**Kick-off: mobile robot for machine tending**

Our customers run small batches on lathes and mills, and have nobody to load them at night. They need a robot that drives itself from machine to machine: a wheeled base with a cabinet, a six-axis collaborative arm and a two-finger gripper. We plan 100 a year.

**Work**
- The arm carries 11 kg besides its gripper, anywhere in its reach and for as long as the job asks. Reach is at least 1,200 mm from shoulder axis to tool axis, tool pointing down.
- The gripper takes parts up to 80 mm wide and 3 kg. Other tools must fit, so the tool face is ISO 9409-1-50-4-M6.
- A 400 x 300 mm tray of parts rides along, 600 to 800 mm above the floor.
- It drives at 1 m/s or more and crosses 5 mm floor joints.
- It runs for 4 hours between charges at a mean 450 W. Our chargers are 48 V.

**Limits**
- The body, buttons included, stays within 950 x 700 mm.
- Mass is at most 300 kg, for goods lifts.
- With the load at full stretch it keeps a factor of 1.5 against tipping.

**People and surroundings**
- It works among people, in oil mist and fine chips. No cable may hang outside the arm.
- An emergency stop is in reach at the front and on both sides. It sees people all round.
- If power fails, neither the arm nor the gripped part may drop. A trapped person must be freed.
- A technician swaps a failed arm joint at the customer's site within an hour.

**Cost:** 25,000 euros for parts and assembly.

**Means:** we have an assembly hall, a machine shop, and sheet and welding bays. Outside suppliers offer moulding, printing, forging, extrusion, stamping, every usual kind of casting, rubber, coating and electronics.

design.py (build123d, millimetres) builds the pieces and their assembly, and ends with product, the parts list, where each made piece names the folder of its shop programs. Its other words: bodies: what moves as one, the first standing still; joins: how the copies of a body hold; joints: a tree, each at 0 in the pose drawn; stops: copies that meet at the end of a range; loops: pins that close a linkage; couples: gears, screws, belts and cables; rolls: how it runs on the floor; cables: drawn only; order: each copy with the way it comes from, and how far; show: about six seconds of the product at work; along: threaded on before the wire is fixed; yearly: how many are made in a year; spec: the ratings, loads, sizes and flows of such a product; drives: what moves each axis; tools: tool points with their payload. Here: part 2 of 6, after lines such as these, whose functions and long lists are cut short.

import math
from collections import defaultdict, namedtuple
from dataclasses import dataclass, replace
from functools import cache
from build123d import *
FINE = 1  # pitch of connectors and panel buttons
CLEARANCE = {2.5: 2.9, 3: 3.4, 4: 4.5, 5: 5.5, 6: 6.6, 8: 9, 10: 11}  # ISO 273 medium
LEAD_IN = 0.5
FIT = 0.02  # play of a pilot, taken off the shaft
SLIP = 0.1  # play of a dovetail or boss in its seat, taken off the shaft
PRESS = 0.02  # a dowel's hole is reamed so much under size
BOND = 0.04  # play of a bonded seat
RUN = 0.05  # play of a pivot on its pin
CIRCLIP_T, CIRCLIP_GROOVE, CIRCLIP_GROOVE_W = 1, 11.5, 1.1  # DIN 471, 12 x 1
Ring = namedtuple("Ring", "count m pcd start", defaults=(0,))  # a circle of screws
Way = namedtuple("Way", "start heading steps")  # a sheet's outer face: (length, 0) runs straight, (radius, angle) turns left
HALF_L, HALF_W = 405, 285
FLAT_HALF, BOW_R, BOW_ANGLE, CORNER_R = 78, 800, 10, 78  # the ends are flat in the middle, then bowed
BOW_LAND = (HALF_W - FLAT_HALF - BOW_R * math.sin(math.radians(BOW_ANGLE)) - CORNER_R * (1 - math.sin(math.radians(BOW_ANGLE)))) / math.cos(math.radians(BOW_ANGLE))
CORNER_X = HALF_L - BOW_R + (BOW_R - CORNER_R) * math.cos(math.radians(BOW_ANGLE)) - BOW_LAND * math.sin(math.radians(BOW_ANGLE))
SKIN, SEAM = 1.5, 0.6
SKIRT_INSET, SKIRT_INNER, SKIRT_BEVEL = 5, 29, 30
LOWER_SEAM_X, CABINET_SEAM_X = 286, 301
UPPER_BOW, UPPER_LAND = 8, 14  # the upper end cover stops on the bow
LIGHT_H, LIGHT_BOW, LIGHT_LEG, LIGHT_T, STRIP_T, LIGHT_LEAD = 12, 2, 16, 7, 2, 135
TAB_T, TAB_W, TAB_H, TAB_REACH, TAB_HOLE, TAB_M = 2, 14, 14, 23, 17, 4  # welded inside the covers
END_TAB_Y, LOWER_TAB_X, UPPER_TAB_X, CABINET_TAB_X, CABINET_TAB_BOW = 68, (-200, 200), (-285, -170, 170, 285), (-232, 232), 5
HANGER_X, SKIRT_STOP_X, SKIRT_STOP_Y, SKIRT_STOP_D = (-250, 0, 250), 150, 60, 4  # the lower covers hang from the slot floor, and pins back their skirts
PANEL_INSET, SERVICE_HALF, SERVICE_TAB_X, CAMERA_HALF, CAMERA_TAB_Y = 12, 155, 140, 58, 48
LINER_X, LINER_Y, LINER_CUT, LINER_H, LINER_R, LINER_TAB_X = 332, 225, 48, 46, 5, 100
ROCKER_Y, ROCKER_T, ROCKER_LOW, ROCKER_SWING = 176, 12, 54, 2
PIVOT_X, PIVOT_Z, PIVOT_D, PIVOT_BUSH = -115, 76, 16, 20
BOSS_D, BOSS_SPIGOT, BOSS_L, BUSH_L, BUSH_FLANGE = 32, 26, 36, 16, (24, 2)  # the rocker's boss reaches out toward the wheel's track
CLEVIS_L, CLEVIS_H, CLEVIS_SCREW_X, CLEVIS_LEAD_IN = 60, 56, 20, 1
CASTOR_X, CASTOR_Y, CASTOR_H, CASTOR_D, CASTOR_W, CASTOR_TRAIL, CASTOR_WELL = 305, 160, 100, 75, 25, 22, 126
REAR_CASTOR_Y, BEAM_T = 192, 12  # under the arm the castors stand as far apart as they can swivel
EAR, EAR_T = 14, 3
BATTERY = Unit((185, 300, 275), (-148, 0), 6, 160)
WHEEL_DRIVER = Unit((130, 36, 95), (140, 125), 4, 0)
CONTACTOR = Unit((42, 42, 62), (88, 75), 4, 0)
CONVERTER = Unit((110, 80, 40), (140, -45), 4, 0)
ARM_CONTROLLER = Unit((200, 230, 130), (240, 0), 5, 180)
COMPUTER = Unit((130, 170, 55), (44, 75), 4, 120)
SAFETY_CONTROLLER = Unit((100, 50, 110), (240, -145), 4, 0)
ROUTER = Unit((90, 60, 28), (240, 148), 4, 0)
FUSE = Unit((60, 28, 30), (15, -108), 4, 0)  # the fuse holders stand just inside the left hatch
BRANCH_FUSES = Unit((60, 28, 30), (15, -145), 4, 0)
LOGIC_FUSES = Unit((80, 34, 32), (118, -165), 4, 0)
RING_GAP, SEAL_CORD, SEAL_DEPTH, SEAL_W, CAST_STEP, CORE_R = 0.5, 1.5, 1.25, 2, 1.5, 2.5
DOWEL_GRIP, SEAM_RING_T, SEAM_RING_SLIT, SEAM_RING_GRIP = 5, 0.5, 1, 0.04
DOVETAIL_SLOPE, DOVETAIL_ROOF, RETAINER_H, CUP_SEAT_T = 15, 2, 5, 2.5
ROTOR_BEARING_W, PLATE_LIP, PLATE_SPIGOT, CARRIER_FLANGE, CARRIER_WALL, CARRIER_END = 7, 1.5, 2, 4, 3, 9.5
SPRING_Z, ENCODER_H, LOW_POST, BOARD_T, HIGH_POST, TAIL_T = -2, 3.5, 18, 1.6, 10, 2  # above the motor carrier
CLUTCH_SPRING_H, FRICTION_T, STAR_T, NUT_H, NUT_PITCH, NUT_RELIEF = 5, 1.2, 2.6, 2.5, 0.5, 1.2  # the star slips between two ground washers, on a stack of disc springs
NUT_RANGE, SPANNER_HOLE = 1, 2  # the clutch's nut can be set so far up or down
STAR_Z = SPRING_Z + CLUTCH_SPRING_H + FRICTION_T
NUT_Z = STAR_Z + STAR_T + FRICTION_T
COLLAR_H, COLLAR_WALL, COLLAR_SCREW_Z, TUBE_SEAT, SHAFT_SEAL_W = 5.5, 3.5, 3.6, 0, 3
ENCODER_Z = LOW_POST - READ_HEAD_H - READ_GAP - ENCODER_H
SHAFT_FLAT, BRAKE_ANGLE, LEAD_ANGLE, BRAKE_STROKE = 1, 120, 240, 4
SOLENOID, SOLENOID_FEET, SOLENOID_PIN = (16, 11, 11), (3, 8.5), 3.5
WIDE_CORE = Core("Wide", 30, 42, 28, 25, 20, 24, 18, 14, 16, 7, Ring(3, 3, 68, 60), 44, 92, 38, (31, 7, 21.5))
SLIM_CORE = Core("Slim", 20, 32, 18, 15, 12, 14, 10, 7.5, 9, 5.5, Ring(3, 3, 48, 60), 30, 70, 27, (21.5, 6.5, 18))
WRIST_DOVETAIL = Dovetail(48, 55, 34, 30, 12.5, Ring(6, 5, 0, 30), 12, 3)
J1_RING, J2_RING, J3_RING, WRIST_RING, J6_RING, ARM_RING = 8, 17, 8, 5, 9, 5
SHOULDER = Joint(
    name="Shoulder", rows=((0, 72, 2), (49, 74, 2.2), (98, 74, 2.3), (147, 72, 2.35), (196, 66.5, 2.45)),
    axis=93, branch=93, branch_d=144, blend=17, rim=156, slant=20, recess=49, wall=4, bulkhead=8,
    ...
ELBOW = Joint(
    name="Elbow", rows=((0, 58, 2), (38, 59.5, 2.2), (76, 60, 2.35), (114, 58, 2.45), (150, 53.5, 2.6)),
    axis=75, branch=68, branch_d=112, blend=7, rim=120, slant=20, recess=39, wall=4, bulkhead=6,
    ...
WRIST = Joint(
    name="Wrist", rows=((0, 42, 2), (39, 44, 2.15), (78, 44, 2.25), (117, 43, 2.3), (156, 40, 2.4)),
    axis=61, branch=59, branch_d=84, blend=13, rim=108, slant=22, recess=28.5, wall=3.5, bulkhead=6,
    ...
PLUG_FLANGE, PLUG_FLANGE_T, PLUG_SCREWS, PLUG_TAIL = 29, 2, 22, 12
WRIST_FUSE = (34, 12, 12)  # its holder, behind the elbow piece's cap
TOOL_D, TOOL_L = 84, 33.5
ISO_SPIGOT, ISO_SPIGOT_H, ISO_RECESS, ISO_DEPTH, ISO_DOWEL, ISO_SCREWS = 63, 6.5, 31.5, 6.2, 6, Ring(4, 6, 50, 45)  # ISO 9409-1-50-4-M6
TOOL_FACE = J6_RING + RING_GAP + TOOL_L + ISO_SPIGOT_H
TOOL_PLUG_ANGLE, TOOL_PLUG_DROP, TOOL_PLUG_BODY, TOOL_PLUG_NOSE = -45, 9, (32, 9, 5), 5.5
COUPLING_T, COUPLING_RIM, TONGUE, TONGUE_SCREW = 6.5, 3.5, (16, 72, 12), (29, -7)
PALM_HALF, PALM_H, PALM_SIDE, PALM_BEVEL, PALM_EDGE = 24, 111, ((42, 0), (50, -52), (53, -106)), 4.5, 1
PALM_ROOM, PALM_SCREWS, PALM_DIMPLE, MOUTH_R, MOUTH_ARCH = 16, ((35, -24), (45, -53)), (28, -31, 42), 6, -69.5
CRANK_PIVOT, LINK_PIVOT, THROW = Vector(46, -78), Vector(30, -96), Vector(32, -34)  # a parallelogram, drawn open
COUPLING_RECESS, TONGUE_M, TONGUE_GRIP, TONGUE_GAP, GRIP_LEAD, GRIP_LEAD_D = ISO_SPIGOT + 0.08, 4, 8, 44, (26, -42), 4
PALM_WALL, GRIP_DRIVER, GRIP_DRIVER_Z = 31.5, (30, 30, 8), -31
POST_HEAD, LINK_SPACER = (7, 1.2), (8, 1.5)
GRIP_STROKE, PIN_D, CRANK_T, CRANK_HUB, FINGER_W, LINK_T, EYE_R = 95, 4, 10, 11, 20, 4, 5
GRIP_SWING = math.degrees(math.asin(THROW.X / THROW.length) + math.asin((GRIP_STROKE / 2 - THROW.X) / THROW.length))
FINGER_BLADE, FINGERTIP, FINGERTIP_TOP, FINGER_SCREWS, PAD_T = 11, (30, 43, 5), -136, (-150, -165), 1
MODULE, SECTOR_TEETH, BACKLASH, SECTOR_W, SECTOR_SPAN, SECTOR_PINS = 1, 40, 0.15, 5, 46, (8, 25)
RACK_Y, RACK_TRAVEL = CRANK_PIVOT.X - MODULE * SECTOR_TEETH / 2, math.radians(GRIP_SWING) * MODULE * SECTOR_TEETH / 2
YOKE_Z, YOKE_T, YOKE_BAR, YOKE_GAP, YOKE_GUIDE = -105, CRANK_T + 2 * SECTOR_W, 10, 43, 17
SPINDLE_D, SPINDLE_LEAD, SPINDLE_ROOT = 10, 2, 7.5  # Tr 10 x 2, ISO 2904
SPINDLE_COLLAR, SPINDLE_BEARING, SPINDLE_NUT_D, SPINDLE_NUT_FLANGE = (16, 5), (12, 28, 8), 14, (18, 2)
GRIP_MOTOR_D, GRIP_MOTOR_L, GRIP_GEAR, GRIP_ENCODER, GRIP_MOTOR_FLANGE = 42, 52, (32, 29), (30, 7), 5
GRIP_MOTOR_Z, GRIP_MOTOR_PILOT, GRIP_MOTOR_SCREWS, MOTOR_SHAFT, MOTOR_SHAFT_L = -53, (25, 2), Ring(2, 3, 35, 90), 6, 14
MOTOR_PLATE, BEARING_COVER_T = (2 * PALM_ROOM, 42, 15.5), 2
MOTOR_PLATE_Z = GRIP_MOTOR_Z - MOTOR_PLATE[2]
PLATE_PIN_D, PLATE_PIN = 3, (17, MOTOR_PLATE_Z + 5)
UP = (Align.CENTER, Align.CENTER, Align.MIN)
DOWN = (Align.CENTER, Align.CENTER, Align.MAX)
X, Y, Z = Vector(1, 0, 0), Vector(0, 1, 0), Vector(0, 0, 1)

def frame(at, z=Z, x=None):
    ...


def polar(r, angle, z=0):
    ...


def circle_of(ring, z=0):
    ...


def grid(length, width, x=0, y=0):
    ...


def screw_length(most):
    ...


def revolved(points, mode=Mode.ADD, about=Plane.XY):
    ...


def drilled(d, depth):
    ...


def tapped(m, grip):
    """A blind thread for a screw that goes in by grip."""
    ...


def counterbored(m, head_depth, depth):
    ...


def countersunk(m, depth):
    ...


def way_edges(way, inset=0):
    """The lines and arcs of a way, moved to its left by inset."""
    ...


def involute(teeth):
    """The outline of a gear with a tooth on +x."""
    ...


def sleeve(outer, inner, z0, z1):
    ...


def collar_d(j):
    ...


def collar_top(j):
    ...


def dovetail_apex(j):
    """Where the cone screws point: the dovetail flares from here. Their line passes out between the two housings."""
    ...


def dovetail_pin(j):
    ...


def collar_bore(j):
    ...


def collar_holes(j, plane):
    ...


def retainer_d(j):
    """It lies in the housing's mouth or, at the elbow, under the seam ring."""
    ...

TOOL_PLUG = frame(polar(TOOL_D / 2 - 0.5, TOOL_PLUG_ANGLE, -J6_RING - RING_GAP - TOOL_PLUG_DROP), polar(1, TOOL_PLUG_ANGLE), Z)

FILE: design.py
TOOL_FLANGE = [*collar_bore(WRIST)[::-1], (collar_d(WRIST), collar_top(WRIST)), (collar_d(WRIST), -J6_RING - RING_GAP), (TOOL_D, -J6_RING - RING_GAP),
               (TOOL_D, ISO_SPIGOT_H - TOOL_FACE, 1), (ISO_SPIGOT - FIT, ISO_SPIGOT_H - TOOL_FACE), (ISO_SPIGOT - FIT, -TOOL_FACE, 1),
               (ISO_RECESS, -TOOL_FACE, 1), (ISO_RECESS, ISO_DEPTH - TOOL_FACE), (WRIST_DOVETAIL.way, ISO_DEPTH - TOOL_FACE)]


def make_tool_flange():
    with BuildPart() as part:
        revolved(TOOL_FLANGE)
        collar_holes(WRIST, Plane.XY)
        with Locations(frame((0, 0, -TOOL_FACE), -Z, X)):
            with Locations(*circle_of(ISO_SCREWS)):
                tapped(ISO_SCREWS.m, 8)
            with Locations((ISO_SCREWS.pcd / 2, 0)):
                drilled(ISO_DOWEL, ISO_DEPTH)
        with Locations(TOOL_PLUG):
            Cylinder(5, 2, align=UP, mode=Mode.SUBTRACT)
            drilled(8, 10)
            drilled(8 - FINE, TOOL_D / 2 - 5)
    return part.part


# ---------------------------------------------------------------- arm: inside a joint


def seam_ring_arc(j):
    """The radius of the strip's middle, and its angle."""
    r = (collar_d(j) - SEAM_RING_GRIP + SEAM_RING_T) / 2
    return r, 360 - math.degrees(SEAM_RING_SLIT / r)


def seam_ring(j, width):
    """A slit band that is rolled tighter than it sits, and so springs onto the collar, over its screws."""
    r, angle = seam_ring_arc(j)
    with BuildPart() as ring:
        with BuildSketch(Plane.XZ):
            with Locations((r, width / 2)):
                Rectangle(SEAM_RING_T, width)
        revolve(axis=Axis.Z, revolution_arc=angle)
    return ring.part


def make_base_seam_ring():
    return seam_ring(SHOULDER, J1_RING)


def make_shoulder_seam_ring():
    return seam_ring(SHOULDER, J2_RING)


def make_elbow_seam_ring():
    return seam_ring(ELBOW, J3_RING)


def make_wrist_seam_ring():
    return seam_ring(WRIST, WRIST_RING)


def make_tool_seam_ring():
    return seam_ring(WRIST, J6_RING)


SEAL_Z = -(0.6 + RETAINER_H) / 2


def retainer_section(j):
    """z = 0 lies on the output bearing."""
    bore, groove, nose, t = j.output.neck + 0.5, j.output.neck + 2 * SEAL_DEPTH, j.output.head - 2, j.retainer_t
    low, high = SEAL_Z - SEAL_W / 2, SEAL_Z + SEAL_W / 2
    return [(bore, -RETAINER_H, 0.3), *((nose, -z) for z in (RETAINER_H, t) if t < RETAINER_H), (retainer_d(j), -t, 0.3), (retainer_d(j), 0, 0.3),
            (j.roller.shoulder, 0), (j.roller.shoulder, -0.6), (bore, -0.6), (bore, high), (groove, high), (groove, low), (bore, low)]


def retainer(j):
    """Holds the output bearing's outer ring and carries the seal."""
    with BuildPart() as ring:
        revolved(retainer_section(j))
        with Locations(*(at * Rot(180, 0, 0) for at in circle_of(j.ring_screws, -j.retainer_t))):
            countersunk(j.ring_screws.m, j.retainer_t)
    return ring.part


CLAMP_T = 2


def cup_screw(j):
    """The length of a flexspline's screws, and how far they go into the output flange."""
    stack = CLAMP_T + j.gear.boss_t + j.cup_z - j.flange_top
    length = screw_length(stack + 1.7 * j.gear.cup_screws.m)
    return length, length - stack


def output_flange_section(j):
    """The dovetail's flank lies along the screws' cones. The output tube stops on the lip in its bore."""
    tail, apex, roof, bore, way = j.output, dovetail_apex(j).Z, j.parting - DOVETAIL_ROOF, j.core.tube + BOND, j.core.tube_bore
    head = tail.head - SLIP
    flare = (head - tail.neck) / 2 * math.tan(math.radians(45 - DOVETAIL_SLOPE))
    return [(tail.hollow, j.output_z, LEAD_IN), (head, j.output_z, LEAD_IN), (head, apex - flare), (tail.neck, apex), (tail.neck, j.roller_z, LEAD_IN), (j.roller.bore, j.roller_z),
            (j.roller.bore, j.flange_top, LEAD_IN), (bore, j.flange_top, LEAD_IN), (bore, TUBE_SEAT), (way, TUBE_SEAT), (way, roof, 1), (tail.hollow, roof)]


def output_flange(j):
    """Runs in the output bearing; its dovetail stands out of the closed joint."""
    with BuildPart() as part:
        revolved(output_flange_section(j))
        with Locations(*circle_of(j.gear.cup_screws, j.flange_top)):
            tapped(j.gear.cup_screws.m, cup_screw(j)[1])
        with Locations(frame(dovetail_pin(j), -Z)):
            drilled(j.output.dowel + BOND, DOWEL_GRIP + 1)
    return part.part


def cup_seat_section(j):
    bore, spigot, rim = j.core.tube + 0.5, j.roller.bore - FIT, j.cup_z + 1
    return [(bore, j.flange_top), (spigot, j.flange_top, 0.3), (spigot, j.roller_top), (j.output.neck, j.roller_top), (j.output.neck, rim, LEAD_IN),
            (j.gear.boss + FIT, rim, 0.3), (j.gear.boss + FIT, j.cup_z), (bore, j.cup_z)]


def cup_seat(j):
    """Centres the flexspline, whose screws clamp it on the output flange and on the bearing's inner ring."""
    with BuildPart() as part:
        revolved(cup_seat_section(j))
        with Locations(*circle_of(j.gear.cup_screws, j.cup_z)):
            drilled(CLEARANCE[j.gear.cup_screws.m], j.cup_z - j.flange_top)
    return part.part


def output_tube_section(j):
    """The shoulder under its tail sets the output encoder's gap."""
    c = j.core
    return [(c.tube_bore, TUBE_SEAT, 0.3), (c.tube, TUBE_SEAT, 0.3), (c.tube, j.collar_z, 0.2), (c.tail, j.collar_z), (c.tail, j.tube_top, 0.3), (c.tube_bore, j.tube_top, 0.3)]


def output_tube(j):
    """Leads the cables through the joint and turns the output encoder's ring."""
    with BuildPart() as part:
        revolved(output_tube_section(j))
    return part.part


def clamp_ring(j):
    with BuildPart() as part:
        add(sleeve(j.gear.boss, j.gear.bore, 0, CLAMP_T))
        with Locations(*circle_of(j.gear.cup_screws, CLAMP_T)):
            drilled(CLEARANCE[j.gear.cup_screws.m], CLAMP_T)
    return part.part


def rotor_shaft_section(j, relief=True):
    """The shaft seal sits in its gear end; the other end carries the brake's clutch, the thread of its nut and, behind a shoulder, that of the motor encoder."""
    c, m = j.core, j.motor
    shoulder, seat, rear, clutch, nut = c.journal + 3, m.bore - BOND, j.carrier_top - CARRIER_END, j.carrier_top + SPRING_Z, j.carrier_top + ENCODER_Z
    neck = [(c.nut - 0.8, nut), (c.nut - 0.8, nut + NUT_RELIEF), (c.nut, nut + NUT_RELIEF)] if relief else [(c.nut, nut)]
    return [(c.seal_od, j.spline_z, 0.3), (c.end - FIT, j.spline_z, LEAD_IN), (c.end - FIT, j.front_bearing + 0.3), (c.journal, j.front_bearing + 0.3, 0.3), (c.journal, j.plate_top),
            (shoulder, j.plate_top), (shoulder, j.plate_top + 1), (m.bore + 3, j.plate_top + 1), (m.bore + 3, j.stack_z - 2), (seat, j.stack_z - 2),
            (seat, j.stack_z + m.stack + 2, LEAD_IN), (shoulder, j.stack_z + m.stack + 2), (shoulder, rear), (c.journal, rear),
            (c.journal, clutch, 0.2), (c.end, clutch), (c.end, nut, 0.3), *neck, (c.nut, nut + ENCODER_H, 0.3), (c.bore, nut + ENCODER_H, 0.3),
            (c.bore, j.spline_z + SHAFT_SEAL_W), (c.seal_od, j.spline_z + SHAFT_SEAL_W)]


def shaft_threads(core):
    """Diameter, upper end above the motor carrier, and length: for the motor encoder, and for the clutch's nut."""
    return (core.nut, ENCODER_Z + ENCODER_H, ENCODER_H - NUT_RELIEF), (core.end, ENCODER_Z, ENCODER_Z - NUT_Z + NUT_RANGE + NUT_PITCH)


def shaft_flats(j):
    """From and to, along the shaft: for the wave generator's set screw, and for the friction washers."""
    return (j.spline_z - 3, j.hub_top), (j.carrier_top + STAR_Z - FRICTION_T - NUT_RANGE, j.carrier_top + ENCODER_Z + ENCODER_H + 3)


def rotor_shaft(j):
    with BuildPart() as part:
        revolved(rotor_shaft_section(j))
        for z0, z1 in shaft_flats(j):
            with Locations((j.core.end / 2 - SHAFT_FLAT + 2, 0, z0)):
                Box(4, 20, z1 - z0, align=UP, mode=Mode.SUBTRACT)
    return part.part


KEY_HOLE = 5  # lets the key reach the wave generator's set screw; plugged afterwards, to keep the grease in


def bearing_plate_section(j):
    c, roof, face = j.core, j.hub_top + 0.5, j.plate_top - PLATE_SPIGOT
    return [(j.gear.od + FIT, j.ledge, LEAD_IN), (j.plate_od, j.ledge, LEAD_IN), (j.plate_od, face, LEAD_IN), (j.motor.od, face), (j.motor.od, j.plate_top, LEAD_IN),
            (c.bearing_od + FIT, j.plate_top, LEAD_IN), (c.bearing_od + FIT, roof + PLATE_LIP), (c.bearing_od - 3, roof + PLATE_LIP), (c.bearing_od - 3, roof), (j.gear.od + FIT, roof)]


def bearing_plate(j):
    """Closes the gear, is centred by the circular spline and holds the rotor's front bearing."""
    with BuildPart() as part:
        revolved(bearing_plate_section(j))
        with Locations(*circle_of(j.plate_screws, j.plate_top - PLATE_SPIGOT)):
            drilled(CLEARANCE[j.plate_screws.m], j.plate_top - j.ledge)
        with Locations(frame((j.plate_od / 2, 0, hub_screw(j).Z), X)):
            drilled(KEY_HOLE, (j.plate_od - j.gear.od) / 2 + 1)
    return part.part


def motor_carrier_section(j):
    c, m, face, top = j.core, j.motor, j.plate_top - PLATE_SPIGOT, j.carrier_top
    od, coils, stack_top = m.od + 2 * CARRIER_WALL, m.od - 2 * m.rim + 1.2, j.stack_z + m.stack
    return [(m.od + BOND, face, LEAD_IN), (j.plate_od, face, LEAD_IN), (j.plate_od, face + CARRIER_FLANGE, LEAD_IN), (od, face + CARRIER_FLANGE), (od, top, LEAD_IN),
            (c.bearing_od - 3, top), (c.bearing_od - 3, top - PLATE_LIP), (c.bearing_od, top - PLATE_LIP), (c.bearing_od, top - CARRIER_END, LEAD_IN),
            (coils, top - CARRIER_END), (coils, stack_top), (m.od + BOND, stack_top)]


def star_tip(core):
    return core.end / 2 + 8


def solenoid_place(j):
    return Rot(0, 0, BRAKE_ANGLE) * Pos(star_tip(j.core) + 1, 0, j.carrier_top)


def solenoid_feet(j):
    return [solenoid_place(j) * Pos(SOLENOID_FEET[0], side * SOLENOID_FEET[1]) for side in (-1, 1)]


def lead_radius(j):
    return (j.motor.od / 2 - j.motor.rim + j.motor.gap_d / 2) / 2


def motor_carrier(j):
    with BuildPart() as part:
        revolved(motor_carrier_section(j))
        with Locations(*circle_of(j.plate_screws, j.plate_top - PLATE_SPIGOT + CARRIER_FLANGE)):
            drilled(CLEARANCE[j.plate_screws.m], CARRIER_FLANGE)
        with Locations(*circle_of(j.core.posts, j.carrier_top)):
            tapped(3, 6)
        with Locations(*solenoid_feet(j)):
            tapped(2.5, 4)
        with Locations(polar(lead_radius(j), LEAD_ANGLE, j.carrier_top)):
            drilled(j.core.lead_hole, CARRIER_END)
    return part.part


def brake_star(core):
    """Six arms; the brake pin drops between two of them. Its bore is round, so that only friction turns it."""
    with BuildPart() as star:
        with BuildSketch():
            Circle(star_tip(core) - BRAKE_STROKE)
            for angle in (30, 90, 150):
                RectangleRounded(2 * star_tip(core) - 0.2, 4.5, 1, rotation=angle)
            Circle(core.end / 2 + 0.1, mode=Mode.SUBTRACT)
        extrude(amount=STAR_T)
    return star.part


def clutch_od(core):
    return 2 * (star_tip(core) - BRAKE_STROKE)


def friction_washer(core):
    """Keyed to the rotor shaft's flat; one lies on each side of the brake star."""
    with BuildPart() as washer:
        with BuildSketch():
            Circle(clutch_od(core) / 2)
            with BuildSketch(mode=Mode.SUBTRACT):
                Circle(core.end / 2 + 0.1)
                with Locations((core.end / 2 - SHAFT_FLAT + 0.1 + 2, 0)):
                    Rectangle(4, 20, mode=Mode.SUBTRACT)
        extrude(amount=FRICTION_T)
    return washer.part


def make_clutch_spring(j):
    """Disc springs in series, at their working height; the two end ones bear with their inner edges."""
    clutch, bore, od = j.clutch, j.core.end + 0.4, clutch_od(j.core)
    pitch = CLUTCH_SPRING_H / clutch.discs
    with BuildPart() as stack:
        for k in range(clutch.discs):
            foot, up = pitch * (k + k % 2), 1 - 2 * (k % 2)
            revolved([(d, foot + up * z) for d, z in ((bore, 0), (bore + 0.8, 0), (od, pitch - clutch.t), (od, pitch), (od - 0.8, pitch), (bore, clutch.t))])
    return stack.part


def clutch_nut_section(core):
    return [(core.end, 0), (clutch_od(core), 0, 0.3), (clutch_od(core), NUT_H), (core.end, NUT_H)]


def spanner_holes(core):
    return circle_of(Ring(2, SPANNER_HOLE, (core.end + clutch_od(core)) / 2, 90), NUT_H)


def clutch_nut(core):
    """Sets the clutch's torque; a pin spanner turns it."""
    with BuildPart() as nut:
        revolved(clutch_nut_section(core))
        with Locations(*spanner_holes(core)):
            drilled(SPANNER_HOLE, NUT_H)
    return nut.part


def make_shaft_seal(core):
    """Its lip runs on the output tube."""
    with BuildPart() as seal:
        revolved([(core.tube, 0.3), (core.tube + 1, 0), (core.seal_od, 0), (core.seal_od, SHAFT_SEAL_W, 0.3), (core.tube + 1.6, SHAFT_SEAL_W), (core.tube, 0.8)])
    return seal.part


def tail_bush_od(core):
    return core.tail + 2


def make_tail_bush(core):
    """A slit clip bearing: its barb snaps in behind the tail plate. The flange lies under z = 0."""
    bore, od = core.tail + 2 * RUN, tail_bush_od(core) - RUN
    with BuildPart() as bush:
        revolved([(bore, -1), (od + 4, -1), (od + 4, 0), (od, 0), (od, TAIL_T + 0.1), (od + 0.8, TAIL_T + 0.1), (od - 0.4, TAIL_T + 1.3), (bore, TAIL_T + 1.3)])
        with Locations((od / 2, 0)):
            Box(8, 2.8, 10, mode=Mode.SUBTRACT)
    return bush.part


def tail_plate(core):
    """Steadies the output tube's tail."""
    with BuildPart() as part:
        with BuildSketch():
            Circle(tail_bush_od(core) / 2 + 4.5)
            for at in circle_of(core.posts):
                SlotCenterPoint(at.position / 2, at.position, 8)
            Circle(tail_bush_od(core) / 2, mode=Mode.SUBTRACT)
            with Locations(*circle_of(core.posts)):
                Circle(CLEARANCE[3] / 2, mode=Mode.SUBTRACT)
        extrude(amount=TAIL_T)
    return part.part


BOARD_HOLE = 3.2


def driver_board(core):
    """The flat lets the cables up from the branch."""
    with BuildPart() as board:
        with BuildSketch():
            Circle(core.board_d / 2)
            with Locations((core.board_flat + 20, 0)):
                Rectangle(40, core.board_d, mode=Mode.SUBTRACT)
            Circle(core.tube / 2 + 1.5, mode=Mode.SUBTRACT)
            with Locations(*circle_of(core.posts)):
                Circle(BOARD_HOLE / 2, mode=Mode.SUBTRACT)
        extrude(amount=BOARD_T)
    return board.part


def make_shoulder_retainer():
    return retainer(SHOULDER)


def make_shoulder_cup_seat():
    return cup_seat(SHOULDER)


def make_shoulder_output_flange():
    return output_flange(SHOULDER)


def make_shoulder_output_tube():
    return output_tube(SHOULDER)


def make_shoulder_clamp_ring():
    return clamp_ring(SHOULDER)


def make_shoulder_rotor_shaft():
    return rotor_shaft(SHOULDER)


def make_shoulder_bearing_plate():
    return bearing_plate(SHOULDER)


def make_shoulder_motor_carrier():
    return motor_carrier(SHOULDER)


def make_elbow_retainer():
    return retainer(ELBOW)


def make_elbow_cup_seat():
    return cup_seat(ELBOW)


def make_elbow_output_flange():
    return output_flange(ELBOW)


def make_elbow_output_tube():
    return output_tube(ELBOW)


def make_elbow_clamp_ring():
    return clamp_ring(ELBOW)


def make_elbow_rotor_shaft():
    return rotor_shaft(ELBOW)


def make_elbow_bearing_plate():
    return bearing_plate(ELBOW)


def make_elbow_motor_carrier():
    return motor_carrier(ELBOW)


def make_wrist_retainer():
    return retainer(WRIST)


def make_wrist_cup_seat():
    return cup_seat(WRIST)


def make_wrist_output_flange():
    return output_flange(WRIST)


def make_wrist_output_tube():
    return output_tube(WRIST)


def make_wrist_clamp_ring():
    return clamp_ring(WRIST)


def make_wrist_rotor_shaft():
    return rotor_shaft(WRIST)


def make_wrist_bearing_plate():
    return bearing_plate(WRIST)


def make_wrist_motor_carrier():
    return motor_carrier(WRIST)


def make_wide_brake_star():
    return brake_star(WIDE_CORE)


def make_wide_friction_washer():
    return friction_washer(WIDE_CORE)


def make_wide_clutch_nut():
    return clutch_nut(WIDE_CORE)


def make_wide_tail_plate():
    return tail_plate(WIDE_CORE)


def make_wide_driver_board():
    return driver_board(WIDE_CORE)


def make_slim_brake_star():
    return brake_star(SLIM_CORE)


def make_slim_friction_washer():
    return friction_washer(SLIM_CORE)


def make_slim_clutch_nut():
    return clutch_nut(SLIM_CORE)


def make_slim_tail_plate():
    return tail_plate(SLIM_CORE)


def make_slim_driver_board():
    return driver_board(SLIM_CORE)


def make_roller_ring(j, outer):
    """Either ring of a crossed roller bearing; the rollers are drawn as a ridge on the inner one."""
    r = j.roller
    h, mid = 0.707 * r.roller, r.w / 2
    with BuildPart() as ring:
        if outer:
            d = r.pitch + 0.5
            revolved([(d, 0), (r.od, 0, 0.05 * r.w), (r.od, r.w, 0.05 * r.w), (d, r.w), (d, mid + h), (d + 2 * h, mid), (d, mid - h)])
        else:
            d = r.pitch - 0.5
            revolved([(r.bore, 0, 0.05 * r.w), (d, 0), (d, mid - h + 0.2), (d + 2 * h + 0.1, mid), (d, mid + h - 0.2), (d, r.w), (r.bore, r.w, 0.05 * r.w)])
    return ring.part

def make_circular_spline(j):
    g = j.gear
    with BuildPart() as ring:
        revolved([(1.002 * g.pd, j.spline_z), (g.od, j.spline_z, LEAD_IN), (g.od, j.spline_top, LEAD_IN), (1.002 * g.pd, j.spline_top)])
        with Locations(*circle_of(g.spline_screws, j.spline_top)):
            drilled(CLEARANCE[g.spline_screws.m], g.w)
    return ring.part


def make_flexspline(j):
    g, low = j.gear, j.cup_z
    d, t = 0.993 * g.pd, 0.012 * g.pd
    with BuildPart() as cup:
        revolved([(g.bore, low), (g.boss, low, 0.2), (g.boss, low + 2), (d - t, low + 2, 2 * t), (d - t, j.spline_z - t), (d, j.spline_z), (d, j.spline_top),
                  (d - 3 * t, j.spline_top), (d - 3 * t, low + 2 + t, 1.5 * t), (g.boss, low + 2 + t), (g.boss, low + g.boss_t), (g.bore, low + g.boss_t)])
        with Locations(*circle_of(g.cup_screws, low + g.boss_t)):
            drilled(CLEARANCE[g.cup_screws.m], g.boss_t)
    return cup.part


def hub_screw(j):
    return Vector(j.core.end / 2 + 5, 0, j.spline_top + j.gear.hub / 2)


def make_wave_generator(j):
    """Its collar stops on the front bearing's inner ring."""
    g, hub, neck, top = j.gear, j.core.end + 10, j.core.journal + 3, j.spline_top - 0.3
    with BuildPart() as plug:
        revolved([(j.core.end, j.spline_z), (0.95 * g.pd, j.spline_z, 0.3), (0.95 * g.pd, top), (0.88 * g.pd, top), (0.88 * g.pd, top - g.w / 4), (0.76 * g.pd, top - g.w / 4),
                  (0.76 * g.pd, top), (hub, top), (hub, j.hub_top), (neck, j.hub_top), (neck, j.front_bearing), (j.core.end, j.front_bearing)])
        with Locations(frame(hub_screw(j), X)):
            drilled(3, 6)
    return plug.part


def motor_slots(j, play):
    """Eighteen slots; the teeth between them are as wide."""
    m = j.motor
    outer, inner = m.od / 2 - m.rim - 0.5, m.gap_d / 2 + 1.6
    with BuildSketch(Plane.XY.offset(j.stack_z)) as slots:
        with PolarLocations((outer + inner) / 2, 18):
            Rectangle(outer - inner - play, inner * math.pi / 18 - play)
    return slots.sketch


def make_stator(j):
    m = j.motor
    with BuildPart() as stack:
        add(sleeve(m.od, m.gap_d, j.stack_z, j.stack_z + m.stack))
        extrude(motor_slots(j, 0), m.stack, dir=Z, mode=Mode.SUBTRACT)
    return stack.part


def make_winding(j):
    m = j.motor
    tall, outer, inner = (m.length - m.stack) / 2, m.od - 2 * m.rim, m.gap_d + 2.6
    with BuildPart() as coils:
        extrude(motor_slots(j, 0.1), m.stack, dir=Z)
        for z, end in ((j.stack_z, j.stack_z - tall), (j.stack_z + m.stack, j.stack_z + m.stack + tall)):
            revolved([(inner, z), (outer, z), (outer, end, 0.3 * tall), (inner, end, 0.3 * tall)])
    return coils.part


def make_rotor(j):
    m = j.motor
    with BuildPart() as rotor:
        add(sleeve(m.gap_d - 1.2, m.bore, j.stack_z - 2, j.stack_z + m.stack + 2))
        with Locations((0, 0, j.stack_z - 2)):
            with PolarLocations(m.gap_d / 2 - 0.6, 20):
                Box(4, 0.5, m.stack + 4, align=UP, mode=Mode.SUBTRACT)
    return rotor.part


def make_motor_encoder_ring(core):
    """Its threaded hub stands on z = 0; the magnetised face is its top."""
    hub = clutch_od(core) - 2
    with BuildPart() as ring:
        revolved([(core.nut, 0), (hub, 0), (hub, ENCODER_H - 2), (core.encoder_d, ENCODER_H - 2), (core.encoder_d, ENCODER_H), (core.nut, ENCODER_H)])
    return ring.part


def collar_screw(core, out):
    return frame((-core.tail / 2 - out, 0, COLLAR_SCREW_Z), -X)


def make_output_encoder_ring(core):
    """Its magnetised face lies on z = 0; a set screw holds its collar."""
    bore, hub = core.tail + FIT, core.tail + 2 * COLLAR_WALL
    with BuildPart() as ring:
        revolved([(bore, 0), (core.encoder_d, 0), (core.encoder_d, 2), (hub, 2), (hub, COLLAR_H), (bore, COLLAR_H)])
        with Locations(collar_screw(core, COLLAR_WALL)):
            drilled(3, COLLAR_WALL + 1)
    return ring.part


BRAKE_AXIS = Plane((0, 0, STAR_Z + STAR_T / 2), x_dir=Z, z_dir=X)


def make_brake_solenoid():
    length, width, height = SOLENOID
    with BuildPart() as case:
        Box(length, width, height, align=(Align.MIN, Align.CENTER, Align.MIN))
        with Locations((SOLENOID_FEET[0], 0)):
            Box(2 * SOLENOID_FEET[0], 2 * SOLENOID_FEET[1] + 5, 2, align=UP)
        with Locations(*((SOLENOID_FEET[0], side * SOLENOID_FEET[1], 2) for side in (-1, 1))):
            drilled(CLEARANCE[2.5], 2)
        revolved([(0, 0), (SOLENOID_PIN + RUN, 0), (SOLENOID_PIN + RUN, 5), (5 + RUN, 5), (5 + RUN, 11 + BRAKE_STROKE), (0, 11 + BRAKE_STROKE)], Mode.SUBTRACT, BRAKE_AXIS)
    return case.part


def make_brake_pin():
    """Drawn pulled back, as it stands while the joint has power."""
    with BuildPart() as pin:
        revolved([(0, -0.5), (SOLENOID_PIN, -0.5, 0.4), (SOLENOID_PIN, 5 + BRAKE_STROKE), (5, 5 + BRAKE_STROKE), (5, 11 + BRAKE_STROKE), (0, 11 + BRAKE_STROKE)], about=BRAKE_AXIS)
    return pin.part


def make_foot_connector():
    """A square flange, a bayonet coupling and a cable clamp."""
    tail = PLUG_TAIL - SLIP
    with BuildPart() as plug:
        revolved([(0, -10), (tail, -10, 0.6), (tail, 0), (21, 0), (21, 20), (15, 20), (15, 34), (20, 34), (20, 42, 1.5), (0, 42)])
        with BuildSketch():
            RectangleRounded(PLUG_FLANGE, PLUG_FLANGE, 3.5)
            holes(grid(PLUG_SCREWS, PLUG_SCREWS), CLEARANCE[3])
        extrude(amount=PLUG_FLANGE_T)
        with Locations((0, 0, 20)):
            with PolarLocations(8, 4):
                Box(3, 3, 14, align=UP)
        with BuildSketch(Plane.XY.offset(35)):
            RectangleRounded(8, 34, 2)
        extrude(amount=6)
    return plug.part


def make_dust_cap():
    """Hangs open on its strap round the connector."""
    with BuildPart() as part:
        with BuildSketch(Plane.XY.offset(PLUG_FLANGE_T)):
            Circle(12.5)
            with Locations((0, 28)):
                Rectangle(8, 40)
            Circle(10.5, mode=Mode.SUBTRACT)
        extrude(amount=2)
        with Locations((0, 50, PLUG_FLANGE_T)):
            Box(18, 21, 21, align=UP)
        with Locations((0, 50, PLUG_FLANGE_T + 21)):
            drilled(14, 16)
    return part.part


def make_tool_connector():
    with BuildPart() as socket:
        revolved([(0, -7), (8, -7, 0.6), (8, 0), (9.5, 0), (9.5, 1), (TOOL_PLUG_NOSE, 1, 0.3), (TOOL_PLUG_NOSE, -5), (0, -5)])
    return socket.part


def make_tool_plug():
    """A flat angled plug on the gripper's lead; it lies down the tool flange's side."""
    length, width, height = TOOL_PLUG_BODY
    with BuildPart() as plug:
        revolved([(0, -4.5), (TOOL_PLUG_NOSE, -4.5, 0.3), (TOOL_PLUG_NOSE, 1), (0, 1)])
        with BuildSketch(Plane.XY.offset(1)):
            with Locations((7.5 - length / 2, 0)):
                RectangleRounded(length, width, 3)
        extrude(amount=height)
    return plug.part


def make_wrist_fuse():
    with BuildPart() as holder:
        with BuildSketch():
            RectangleRounded(*WRIST_FUSE[:2], 2)
        extrude(amount=-WRIST_FUSE[2])
    return holder.part


# ---------------------------------------------------------------- gripper

TONGUE_SPOTS = [frame((TONGUE[0] / 2, side * TONGUE_SCREW[0], TONGUE_SCREW[1]), X) for side in (-1, 1)]


def make_coupling():
    """Screwed to the tool flange; the gripper slips over its tongue, and comes off whole after its plug and two screws."""
    top = COUPLING_T + COUPLING_RIM
    with BuildPart() as part:
        revolved([(ISO_RECESS, 0), (TOOL_D, 0), (TOOL_D, top, LEAD_IN), (COUPLING_RECESS, top, LEAD_IN), (COUPLING_RECESS, COUPLING_T), (ISO_RECESS, COUPLING_T)])
        with BuildSketch():
            RectangleRounded(*TONGUE[:2], 3)
        extrude(amount=-TONGUE[2])
        chamfer(part.faces().sort_by(Axis.Z)[0].edges(), LEAD_IN)
        drilled(TONGUE_GAP, TONGUE[2])
        with Locations(*(at * Rot(180, 0, 0) for at in circle_of(ISO_SCREWS))):
            countersunk(ISO_SCREWS.m, COUPLING_T)
        with Locations((ISO_SCREWS.pcd / 2, 0, COUPLING_T)):
            drilled(ISO_DOWEL + BOND, COUPLING_T)
        with Locations(*TONGUE_SPOTS):
            tapped(TONGUE_M, TONGUE_GRIP)
    return part.part


# The shells, links and gears are drawn lying down: their x and y are the gripper's y and z, and z = 0 is the parting of the shells.
PARTING = frame((0, 0, 0), X, Y)


def both_sides(*points):
    return [(side * p[0], p[1]) for p in map(tuple, points) for side in (-1, 1)]


def palm_outline(swell):
    with BuildSketch() as outline:
        with BuildLine():
            side = ThreePointArc(*((y + swell, z) for y, z in PALM_SIDE))
            Polyline(side @ 1, (PALM_SIDE[2][0] + swell - 5, -PALM_H), (0, -PALM_H))
            Line((0, 0), side @ 0)
            mirror(about=Plane.YZ)
        make_face()
    return outline.sketch


def palm_edge():
    """What the bevel round a shell's face leaves."""
    rim = palm_outline(0).face().outer_wire()
    return Solid.make_loft([Pos(0, 0, z) * rim.offset_2d(z + PALM_HALF - PALM_EDGE, Kind.INTERSECTION) for z in (-PALM_HALF, 1)], ruled=True)


def palm_pockets(front):
    """(outline, depth) of what is milled out of a shell. The floor stays higher where it guides the rack yoke."""
    plate_end, guide_end = MOTOR_PLATE_Z - BEARING_COVER_T - 1.5, YOKE_Z - SPINDLE_NUT_FLANGE[1] - 1
    half = [(PALM_WALL, -TONGUE[2]), (PALM_WALL, -56), (42.5, -56), (52, -72), (52, -92), (64, -92), (64, -PALM_H - 8), (YOKE_GUIDE, -PALM_H - 8), (YOKE_GUIDE, plate_end)]
    with BuildSketch() as room:
        Polygon(*half, *((-y, z) for y, z in half[::-1]), align=None)
        offset(amount=-3.5)
        offset(amount=3.5)
    with BuildSketch() as guide:
        with Locations((0, guide_end)):
            RectangleRounded(2 * RACK_Y, GRIP_MOTOR_Z - guide_end, 4, align=(Align.CENTER, Align.MIN))
    with BuildSketch() as mouths:
        with Locations(*both_sides((55, MOUTH_ARCH))):
            RectangleRounded(30, 34, 4, align=(Align.CENTER, Align.MAX))
    with BuildSketch() as notch:
        with Locations((0, -TONGUE[2] / 2)):
            RectangleRounded(TONGUE[1] + 0.2, TONGUE[2] + 8, 4)
    with BuildSketch() as motor:
        with Locations((0, GRIP_MOTOR_Z / 2)):
            RectangleRounded(GRIP_MOTOR_D + 1, 10 - GRIP_MOTOR_Z, 4)
    return [(room.sketch, PALM_ROOM), (guide.sketch, YOKE_T / 2 + 0.1), (motor.sketch, GRIP_MOTOR_D / 2 + 0.5), (mouths.sketch, MOUTH_R), (notch.sketch, TONGUE[0] / 2 + 0.2 * front)]


PIN_REACH, LAMP_WALL = 20, PALM_DIMPLE[2] - PALM_WALL


def dimple_place():
    return frame((PALM_DIMPLE[2], PALM_DIMPLE[1], 0), X, Y)


def shell(front):
    """The rear shell holds the pins and the threads; the front one slips over the pins."""
    with BuildPart() as part:
        loft([palm_outline(PALM_BEVEL).face(), Pos(0, 0, -PALM_HALF) * palm_outline(0).face()], ruled=True)
        add(palm_edge(), mode=Mode.INTERSECT)
        for outline, depth in palm_pockets(front):
            extrude(outline, depth, dir=-Z, mode=Mode.SUBTRACT)
        with Locations(frame((0, MOUTH_ARCH, 0), X, Z)):
            Cylinder(MOUTH_R, 2 * PALM_H, mode=Mode.SUBTRACT)
        with Locations(*((*at, -PALM_ROOM) for at in both_sides(PLATE_PIN))):
            drilled(PLATE_PIN_D + (BOND if front else -PRESS), DOWEL_GRIP + 0.5 * front)
        with Locations(*both_sides(LINK_PIVOT)):
            drilled(PIN_D + (BOND if front else -PRESS), PIN_REACH + front)
        with Locations(*both_sides(CRANK_PIVOT)):
            drilled(PIN_D + (BOND if front else -PRESS), PALM_HALF if front else PIN_REACH)
        if front:
            with Locations(*(frame((*at, -PALM_HALF), -Z) for at in both_sides(*PALM_SCREWS))):
                counterbored(2.5, 5, PALM_HALF)
        else:
            with Locations(*both_sides(*PALM_SCREWS)):
                tapped(2.5, 6)
            with Locations(*(frame((*at, -PALM_HALF), -Z) for at in both_sides(TONGUE_SCREW))):
                counterbored(TONGUE_M, TONGUE_GRIP, PALM_HALF - TONGUE[0] / 2)
            with Locations((*GRIP_LEAD, -PALM_ROOM)):
                drilled(GRIP_LEAD_D, PALM_HALF)
        with Locations(Rot(0, 180 * front, 0) * dimple_place()):
            Cylinder(PALM_DIMPLE[0] / 2, 20, align=UP, mode=Mode.SUBTRACT)
            drilled(8, LAMP_WALL)
    return part.part


def make_front_shell():
    return shell(True)


def make_rear_shell():
    return shell(False)


def make_status_lamp():
    with BuildPart() as lamp:
        revolved([(0, -LAMP_WALL - 2), (11, -LAMP_WALL - 2), (11, -LAMP_WALL), (8, -LAMP_WALL), (8, 0), (14, 0), (14, 1.5), (8, 3), (0, 3)])
    return lamp.part


SECTOR_MIDDLE = 180 + GRIP_SWING / 2  # drawn open; it turns clockwise to shut


def sector_pins():
    return [polar(SECTOR_PINS[0], SECTOR_MIDDLE + side * SECTOR_PINS[1]) for side in (-1, 1)]


def make_crank():
    """The knee-shaped outer link, about its pivot."""
    with BuildPart() as part:
        with BuildSketch() as outline:
            Polygon(polar(CRANK_HUB, 69), polar(CRANK_HUB, 270), (34, -15), THROW + polar(EYE_R, 158), THROW + polar(EYE_R, -27), (52, -8), align=None)
            fillet([v for v in outline.vertices() if v.X > 50 or abs(v.Y + 15) < 0.1], 3.5)
            Circle(CRANK_HUB)
            with Locations(THROW):
                Circle(EYE_R)
        extrude(amount=CRANK_T / 2, both=True)
        Cylinder(4.5, PALM_ROOM - 0.2, align=DOWN)
        with Locations((0, 0, CRANK_T / 2), THROW + Z * CRANK_T / 2):
            drilled(PIN_D + RUN, 2 * PALM_ROOM)
        with Locations(*(at + Z * CRANK_T / 2 for at in sector_pins())):
            drilled(3 - PRESS, CRANK_T)
    return part.part


SECTOR_BLANK = [(PIN_D + RUN, 0), (MODULE * (SECTOR_TEETH + 2), 0), (MODULE * (SECTOR_TEETH + 2), SECTOR_W), (9, SECTOR_W), (9, PALM_ROOM - 0.2 - CRANK_T / 2, 0.3), (PIN_D + RUN, PALM_ROOM - 0.2 - CRANK_T / 2)]
SECTOR_PHASE = 180  # a tooth points at the rack


def sector_outline():
    """What is left of the whole gear."""
    with BuildSketch() as fan:
        Polygon((0, 0), *(polar(30, SECTOR_MIDDLE + k * SECTOR_SPAN) for k in (-1, 0, 1)), align=None)
        with Locations(*sector_pins(), (0, 0)):
            Circle(4.6)
        offset(amount=3.5)
        offset(amount=-3.5)
    return fan.sketch


def make_crank_gear():
    """Drawn with a tooth on -x"""
    with BuildPart() as gear:
        revolved(SECTOR_BLANK)
        extrude(Rot(0, 0, SECTOR_PHASE) * involute(SECTOR_TEETH), PALM_ROOM, dir=Z, mode=Mode.INTERSECT)
        extrude(sector_outline(), PALM_ROOM, dir=Z, mode=Mode.INTERSECT)
        with Locations(*(at + Z * SECTOR_W for at in sector_pins())):
            drilled(3 - PRESS, SECTOR_W)
    return gear.part


RACK_PITCH, RACK_GAPS = math.pi * MODULE, 10
YOKE_TOP = CRANK_PIVOT.Y + RACK_PITCH  # in the middle of a gap
YOKE_BORE = frame((0, YOKE_Z, 0), -Y, X)


def yoke_outline():
    """Before its teeth are cut."""
    with BuildSketch() as outline:
        with Locations((0, YOKE_Z)):
            Rectangle(2 * (RACK_Y + MODULE), YOKE_TOP - YOKE_Z, align=(Align.CENTER, Align.MIN))
        with Locations((0, YOKE_Z + YOKE_BAR)):
            RectangleRounded(YOKE_GAP, YOKE_GAP, 3.5, align=(Align.CENTER, Align.MIN), mode=Mode.SUBTRACT)
    return outline.sketch


def make_rack_yoke():
    """The lead nut draws it up, and its two racks turn the cranks shut"""
    gap = [(RACK_Y + height, (RACK_PITCH / 2 + BACKLASH) / 2 + height * math.tan(math.radians(20))) for height in (-1.25 * MODULE, MODULE)]
    with BuildPart() as yoke:
        with BuildSketch():
            add(yoke_outline())
            with BuildSketch(mode=Mode.SUBTRACT):
                with Locations(*((0, YOKE_TOP - k * RACK_PITCH) for k in range(RACK_GAPS))):
                    Polygon(*((x, -half) for x, half in gap), *gap[::-1], align=None)
                mirror(about=Plane.YZ)
        extrude(amount=YOKE_T / 2, both=True)
        revolved([(0, 0), (SPINDLE_NUT_D + 2 * LEAD_IN, 0), (SPINDLE_NUT_D, -LEAD_IN), (SPINDLE_NUT_D, -YOKE_BAR), (0, -YOKE_BAR)], Mode.SUBTRACT, Plane(YOKE_BORE))
    return yoke.part


LEAD_NUT = [(SPINDLE_D, -SPINDLE_NUT_FLANGE[1]), (SPINDLE_NUT_FLANGE[0], -SPINDLE_NUT_FLANGE[1], 0.3), (SPINDLE_NUT_FLANGE[0], 0), (SPINDLE_NUT_D + 2 * PRESS, 0),
            (SPINDLE_NUT_D + 2 * PRESS, YOKE_BAR, LEAD_IN), (SPINDLE_D, YOKE_BAR)]


def make_lead_nut():
    """Pressed into the yoke; its flange, under z = 0, bears the grip"""
    with BuildPart() as nut:
        revolved(LEAD_NUT)
    return nut.part


SPINDLE_TOP, SPINDLE_NECK, SPINDLE_END = SPINDLE_BEARING[2] + SPINDLE_COLLAR[1], -3, YOKE_Z - SPINDLE_NUT_FLANGE[1] - MOTOR_PLATE_Z  # its z = 0 lies under the bearing
SPINDLE_RELIEF, SPINDLE_SOCKET, SPINDLE_SCREW_Z = 1.5 * SPINDLE_LEAD, 12.5, SPINDLE_TOP - SPINDLE_COLLAR[1] / 2


def lead_screw_section(grooves=True):
    (journal, _, width), collar, run_out = SPINDLE_BEARING, SPINDLE_COLLAR[0], SPINDLE_NECK - SPINDLE_RELIEF
    relief = [(SPINDLE_D, run_out), (SPINDLE_ROOT - 0.2, run_out), (SPINDLE_ROOT - 0.2, SPINDLE_NECK)] if grooves else [(SPINDLE_D, SPINDLE_NECK)]
    groove = [(journal, -CIRCLIP_GROOVE_W), (CIRCLIP_GROOVE, -CIRCLIP_GROOVE_W), (CIRCLIP_GROOVE, 0), (journal, 0)] * grooves
    return [(0, SPINDLE_END), (SPINDLE_D, SPINDLE_END, 1), *relief, (journal, SPINDLE_NECK, 0.3), *groove, (journal, width), (collar, width), (collar, SPINDLE_TOP, 0.3),
            (MOTOR_SHAFT + FIT, SPINDLE_TOP), (MOTOR_SHAFT + FIT, SPINDLE_TOP - SPINDLE_SOCKET), (0, SPINDLE_TOP - SPINDLE_SOCKET)]


def spindle_screw(d):
    """On the line of the set screw that bears on the motor shaft's flat, at a diameter."""
    return frame((d / 2, 0, SPINDLE_SCREW_Z), X)


def make_lead_screw():
    """Right-handed and greased; at 4 degrees of lead it locks itself, so the grip holds without power"""
    with BuildPart() as screw:
        revolved(lead_screw_section())
        with Locations(spindle_screw(SPINDLE_COLLAR[0])):
            drilled(3, SPINDLE_COLLAR[0] / 2)
    return screw.part


SPINDLE_SEAT = SPINDLE_BEARING[1] - 0.01  # N7 for the lead screw's bearing


def plate_pin_spots(face):
    return [frame((face * MOTOR_PLATE[0] / 2, side * PLATE_PIN[0], PLATE_PIN[1] - MOTOR_PLATE_Z), face * X) for side in (-1, 1)]


def make_motor_plate():
    """Carries the gear motor and the lead screw's bearing; two pins in each shell take the screw's pull"""
    thick, seat, pilot = MOTOR_PLATE[2], SPINDLE_BEARING[2], GRIP_MOTOR_PILOT[0]
    with BuildPart() as plate:
        with BuildSketch():
            RectangleRounded(MOTOR_PLATE[0] - 0.1, MOTOR_PLATE[1], 2)
            holes(circle_of(GRIP_MOTOR_SCREWS), CLEARANCE[GRIP_MOTOR_SCREWS.m])
        extrude(amount=thick)
        revolved([(0, 0), (SPINDLE_SEAT, 0), (SPINDLE_SEAT, seat), (pilot, seat), (pilot, thick), (0, thick)], Mode.SUBTRACT)
        with Locations(spindle_screw(MOTOR_PLATE[0])):
            drilled(4, MOTOR_PLATE[0] / 2)
        with Locations(*plate_pin_spots(1)):
            drilled(PLATE_PIN_D + FIT, DOWEL_GRIP + 1)
        with Locations(*plate_pin_spots(-1)):
            drilled(PLATE_PIN_D - PRESS, DOWEL_GRIP)
    return plate.part


def make_bearing_cover():
    """The motor's screws clamp it under the bearing's outer ring"""
    with BuildPart() as cover:
        with BuildSketch():
            RectangleRounded(MOTOR_PLATE[0] - 1, MOTOR_PLATE[1], 6)
            holes([(0, 0)], GRIP_MOTOR_PILOT[0])
            holes(circle_of(GRIP_MOTOR_SCREWS), CLEARANCE[GRIP_MOTOR_SCREWS.m])
        extrude(amount=BEARING_COVER_T)
    return cover.part


def make_grip_motor():
    """From its face: flange, one planetary stage, flat brushless motor, encoder."""
    (pilot, nose), (gear, gear_l), (encoder, encoder_l), bore = GRIP_MOTOR_PILOT, GRIP_GEAR, GRIP_ENCODER, MOTOR_SHAFT + 0.1
    with BuildPart() as case:
        revolved([(bore, -nose), (pilot - FIT, -nose, 0.3), (pilot - FIT, 0), (GRIP_MOTOR_D, 0, 0.4), (GRIP_MOTOR_D, GRIP_MOTOR_FLANGE), (gear, GRIP_MOTOR_FLANGE), (gear, gear_l),
                  (GRIP_MOTOR_D, gear_l, 1), (GRIP_MOTOR_D, GRIP_MOTOR_L, 1), (encoder, GRIP_MOTOR_L), (encoder, GRIP_MOTOR_L + encoder_l, 1), (0, GRIP_MOTOR_L + encoder_l), (0, 8), (bore, 8)])
        with Locations(*(at * Rot(180, 0, 0) for at in circle_of(GRIP_MOTOR_SCREWS))):
            drilled(GRIP_MOTOR_SCREWS.m, GRIP_MOTOR_FLANGE + 1)
    return case.part


def make_grip_motor_shaft():
    with BuildPart() as shaft:
        revolved([(0, -MOTOR_SHAFT_L), (MOTOR_SHAFT, -MOTOR_SHAFT_L, 0.3), (MOTOR_SHAFT, 7.9), (0, 7.9)])
        with Locations((MOTOR_SHAFT / 2, 0, -GRIP_MOTOR_PILOT[1])):
            Box(1, MOTOR_SHAFT, MOTOR_SHAFT_L, align=DOWN, mode=Mode.SUBTRACT)
    return shaft.part


def make_grip_driver():
    with BuildPart() as case:
        with BuildSketch():
            RectangleRounded(*GRIP_DRIVER[:2], 1.5)
        extrude(amount=GRIP_DRIVER[2])
    return case.part


def make_finger_link():
    with BuildPart() as link:
        with BuildSketch():
            SlotCenterPoint(THROW / 2, THROW, 2 * EYE_R)
            Circle((PIN_D + RUN) / 2, mode=Mode.SUBTRACT)
            with Locations(THROW):
                Circle((PIN_D - PRESS) / 2, mode=Mode.SUBTRACT)
        extrude(amount=LINK_T)
    return link.part


KNUCKLE_PIN, HEEL_PIN = CRANK_PIVOT + THROW, LINK_PIVOT + THROW
BLADE_Y = GRIP_STROKE / 2 + PAD_T + FINGERTIP[2]
FORK_Z, LINKS_W = KNUCKLE_PIN.Y - 8, FINGER_W + 2 * (LINK_SPACER[1] + LINK_T) + 0.2


def make_finger():
    tip = FINGERTIP_TOP - FINGERTIP[1] + 2
    with BuildPart() as part:
        with BuildSketch() as outline:
            Polygon((BLADE_Y, FINGERTIP_TOP), (BLADE_Y, tip), (BLADE_Y + FINGER_BLADE - 3, tip), (BLADE_Y + FINGER_BLADE, tip + 3), (BLADE_Y + FINGER_BLADE + 2, FINGERTIP_TOP - 2),
                    KNUCKLE_PIN + polar(EYE_R, -35), KNUCKLE_PIN + polar(EYE_R, 138), HEEL_PIN + polar(EYE_R, 138), align=None)
            fillet([v for v in outline.vertices() if abs(v.Y - FINGERTIP_TOP + 2) < 0.1], 8)
            with Locations(KNUCKLE_PIN):
                Circle(EYE_R)
        extrude(amount=FINGER_W / 2, both=True)
        with Locations((KNUCKLE_PIN.X, FORK_Z, 0)):
            Box(40, 20, CRANK_T + 0.4, align=(Align.CENTER, Align.MIN, Align.CENTER), mode=Mode.SUBTRACT)
        with Locations(KNUCKLE_PIN + Z * FINGER_W / 2):
            drilled(PIN_D - PRESS, FINGER_W)
        with Locations(HEEL_PIN + Z * FINGER_W / 2):
            drilled(PIN_D + RUN, FINGER_W)
        with Locations(*(frame((BLADE_Y + FINGER_BLADE + 3, z, 0), X) for z in FINGER_SCREWS)):
            counterbored(2.5, FINGER_BLADE - 3, FINGER_BLADE + 3)
    return part.part


def make_binding_post(length):
    """A headed pivot pin, tapped for a screw at its other end; its head lies under z = 0."""
    with BuildPart() as post:
        revolved([(0, -POST_HEAD[1]), (POST_HEAD[0], -POST_HEAD[1], 0.5), (POST_HEAD[0], 0), (PIN_D, 0), (PIN_D, length, 0.3), (3, length), (3, length - 8), (0, length - 8)])
        with BuildSketch(Plane.XY.offset(-POST_HEAD[1])):
            RegularPolygon(1, 6, major_radius=False)
        extrude(amount=1.5, mode=Mode.SUBTRACT)
    return post.part


def make_fingertip():
    with BuildPart() as tip:
        with BuildSketch():
            RectangleRounded(*FINGERTIP[:2], 2.5)
            with Locations(*((0, z - FINGERTIP_TOP + FINGERTIP[1] / 2) for z in FINGER_SCREWS)):
                Circle(1.25, mode=Mode.SUBTRACT)
        extrude(amount=FINGERTIP[2])
    return tip.part


def make_finger_pad():
    with BuildPart() as pad:
        with BuildSketch():
            RectangleRounded(*FINGERTIP[:2], 2.5)
        extrude(amount=PAD_T)
    return pad.part


# ---------------------------------------------------------------- base

CORNER = [(BOW_R, BOW_ANGLE), (BOW_LAND, 0), (CORNER_R, 90 - BOW_ANGLE)]
NOSE_STEPS = [*CORNER[::-1], (2 * FLAT_HALF, 0), *CORNER]
OUTLINE = Way((-CORNER_X, HALF_W), 180, 2 * [*NOSE_STEPS, (2 * CORNER_X, 0)])


def end_way(seam_x):
    """Round the front, from seam to seam."""
    leg = (CORNER_X - seam_x - SEAM / 2, 0)
    return Way((-seam_x - SEAM / 2, HALF_W), 180, [leg, *NOSE_STEPS, leg])


def bow_way(inset, angle, land):
    """The middle of the front."""
    r = BOW_R - inset
    start = Vector(BOW_R - HALF_L, FLAT_HALF) + polar(r, 180 - angle) + polar(land, 90 - angle)
    return Way((start.X, start.Y), 270 - angle, [(land, 0), (r, angle), (2 * FLAT_HALF, 0), (r, angle), (land, 0)])


def side_way():
    """Along the side and round both corners, to the upper end covers."""
    land = BOW_LAND + BOW_R * math.radians(BOW_ANGLE - UPPER_BOW) - UPPER_LAND - SEAM
    start = Vector(-CORNER_X, CORNER_R - HALF_W) + polar(CORNER_R, 180 + BOW_ANGLE) + polar(land, 90 + BOW_ANGLE)
    return Way((start.X, start.Y), 270 + BOW_ANGLE, [(land, 0), CORNER[2], (2 * CORNER_X, 0), CORNER[2], (land, 0)])


def light_way():
    start = Vector(BOW_R - HALF_L, -FLAT_HALF) + polar(BOW_R, 180 + BOW_ANGLE - LIGHT_BOW)
    return Way((start.X, start.Y), 270 + BOW_ANGLE - LIGHT_BOW, [(BOW_R, LIGHT_BOW), *CORNER[1:], (LIGHT_LEG, 0)])


LOWER_END_WAY, CABINET_END_WAY = end_way(LOWER_SEAM_X), end_way(CABINET_SEAM_X)
UPPER_END_WAY, CAMERA_WAY, UPPER_SIDE_WAY = bow_way(0, UPPER_BOW, UPPER_LAND), bow_way(PANEL_INSET, 6, 24), side_way()
FRONT = Plane((-HALF_L - 5, 0, 0), x_dir=Y, z_dir=X)  # sketches on it are (y, z)
SIDE = Plane((0, -HALF_W, 0), x_dir=X, z_dir=-Y)  # sketches on it are (x, z)
HALF_TURN = Rot(0, 0, 180)


def plan(inset=0):
    return Face(Wire(way_edges(OUTLINE, inset)))


def twice(points):
    """The points, and the same after a half turn."""
    return [*points, *((-x, -y) for x, y in points)]


def side_tabs(xs, inset=0):
    """Tabs on the left side: x, y of the cover's inside, and the way in."""
    return [(x, inset + SKIN - HALF_W, 90) for x in xs]


def end_tabs(y, inset=0):
    return [(inset + SKIN - HALF_L, side * y, 0) for side in (-1, 1)]


def leg_tabs(seam_x):
    return [(-(seam_x + CORNER_X) / 2, side * (HALF_W - SKIN), -side * 90) for side in (-1, 1)]


def bow_tabs(angle):
    at = Vector(BOW_R - HALF_L, FLAT_HALF) + polar(math.sqrt((BOW_R - SKIN) ** 2 - (TAB_W / 2) ** 2), 180 - angle)
    return [(at.X, side * at.Y, -side * angle) for side in (-1, 1)]


LOWER_END_TABS, LOWER_SIDE_TABS = end_tabs(END_TAB_Y) + leg_tabs(LOWER_SEAM_X), side_tabs(LOWER_TAB_X)
END_HANGERS, SIDE_HANGERS = [*bow_tabs(CABINET_TAB_BOW), (SKIN - HALF_L, 0, 0)], side_tabs(HANGER_X)
UPPER_END_TABS, UPPER_SIDE_TABS = end_tabs(END_TAB_Y), side_tabs(UPPER_TAB_X)
CAMERA_TABS, SERVICE_TABS = end_tabs(CAMERA_TAB_Y, inset=PANEL_INSET), side_tabs((-SERVICE_TAB_X, SERVICE_TAB_X), PANEL_INSET)
CABINET_END_TABS, CABINET_SIDE_TABS = bow_tabs(CABINET_TAB_BOW) + leg_tabs(CABINET_SEAM_X), side_tabs(CABINET_TAB_X)
LINER_TABS = [(SKIN - LINER_X, 0, 0), *((-LINER_TAB_X, side * (LINER_Y - SKIN), -side * 90) for side in (-1, 1))]


def tab_holes(tabs):
    return [tuple(Vector(x, y) + polar(TAB_HOLE, way))[:2] for x, y, way in tabs]


def unit_screws(unit):
    return [(unit.at[0] + side * (unit.size[0] + EAR) / 2, unit.at[1] + y) for side in (-1, 1) for y in sorted({-unit.spread / 2, unit.spread / 2})]


BASE_UNITS = (BATTERY, WHEEL_DRIVER, WHEEL_DRIVER._replace(at=(WHEEL_DRIVER.at[0], -WHEEL_DRIVER.at[1])), CONTACTOR, CONTACTOR._replace(at=(CONTACTOR.at[0], CONTACTOR.at[1] - 45)), CONVERTER)
CABINET_UNITS = (ARM_CONTROLLER, COMPUTER, SAFETY_CONTROLLER, ROUTER, FUSE, BRANCH_FUSES, LOGIC_FUSES)
SKIRT_STOP_INSET = SKIRT_INNER + SKIRT_STOP_D / 2 + 0.2
SKIRT_STOPS = grid(2 * SKIRT_STOP_X, 2 * (HALF_W - SKIRT_STOP_INSET)) + grid(2 * (HALF_L - SKIRT_STOP_INSET), 2 * SKIRT_STOP_Y)
CASTORS = [(x, side * y) for x, y in ((-CASTOR_X, CASTOR_Y), (CASTOR_X, REAR_CASTOR_Y)) for side in (-1, 1)]

ROCKER_MID, PIVOT_Y = ROCKER_Y + ROCKER_T / 2, ROCKER_Y + BOSS_L / 2
CLEVIS_SCREWS = [(PIVOT_X + x, side * PIVOT_Y) for side in (-1, 1) for x in (-CLEVIS_SCREW_X, CLEVIS_SCREW_X)]


def holes(points, d):
    with Locations(*points):
        Circle(d / 2, mode=Mode.SUBTRACT)
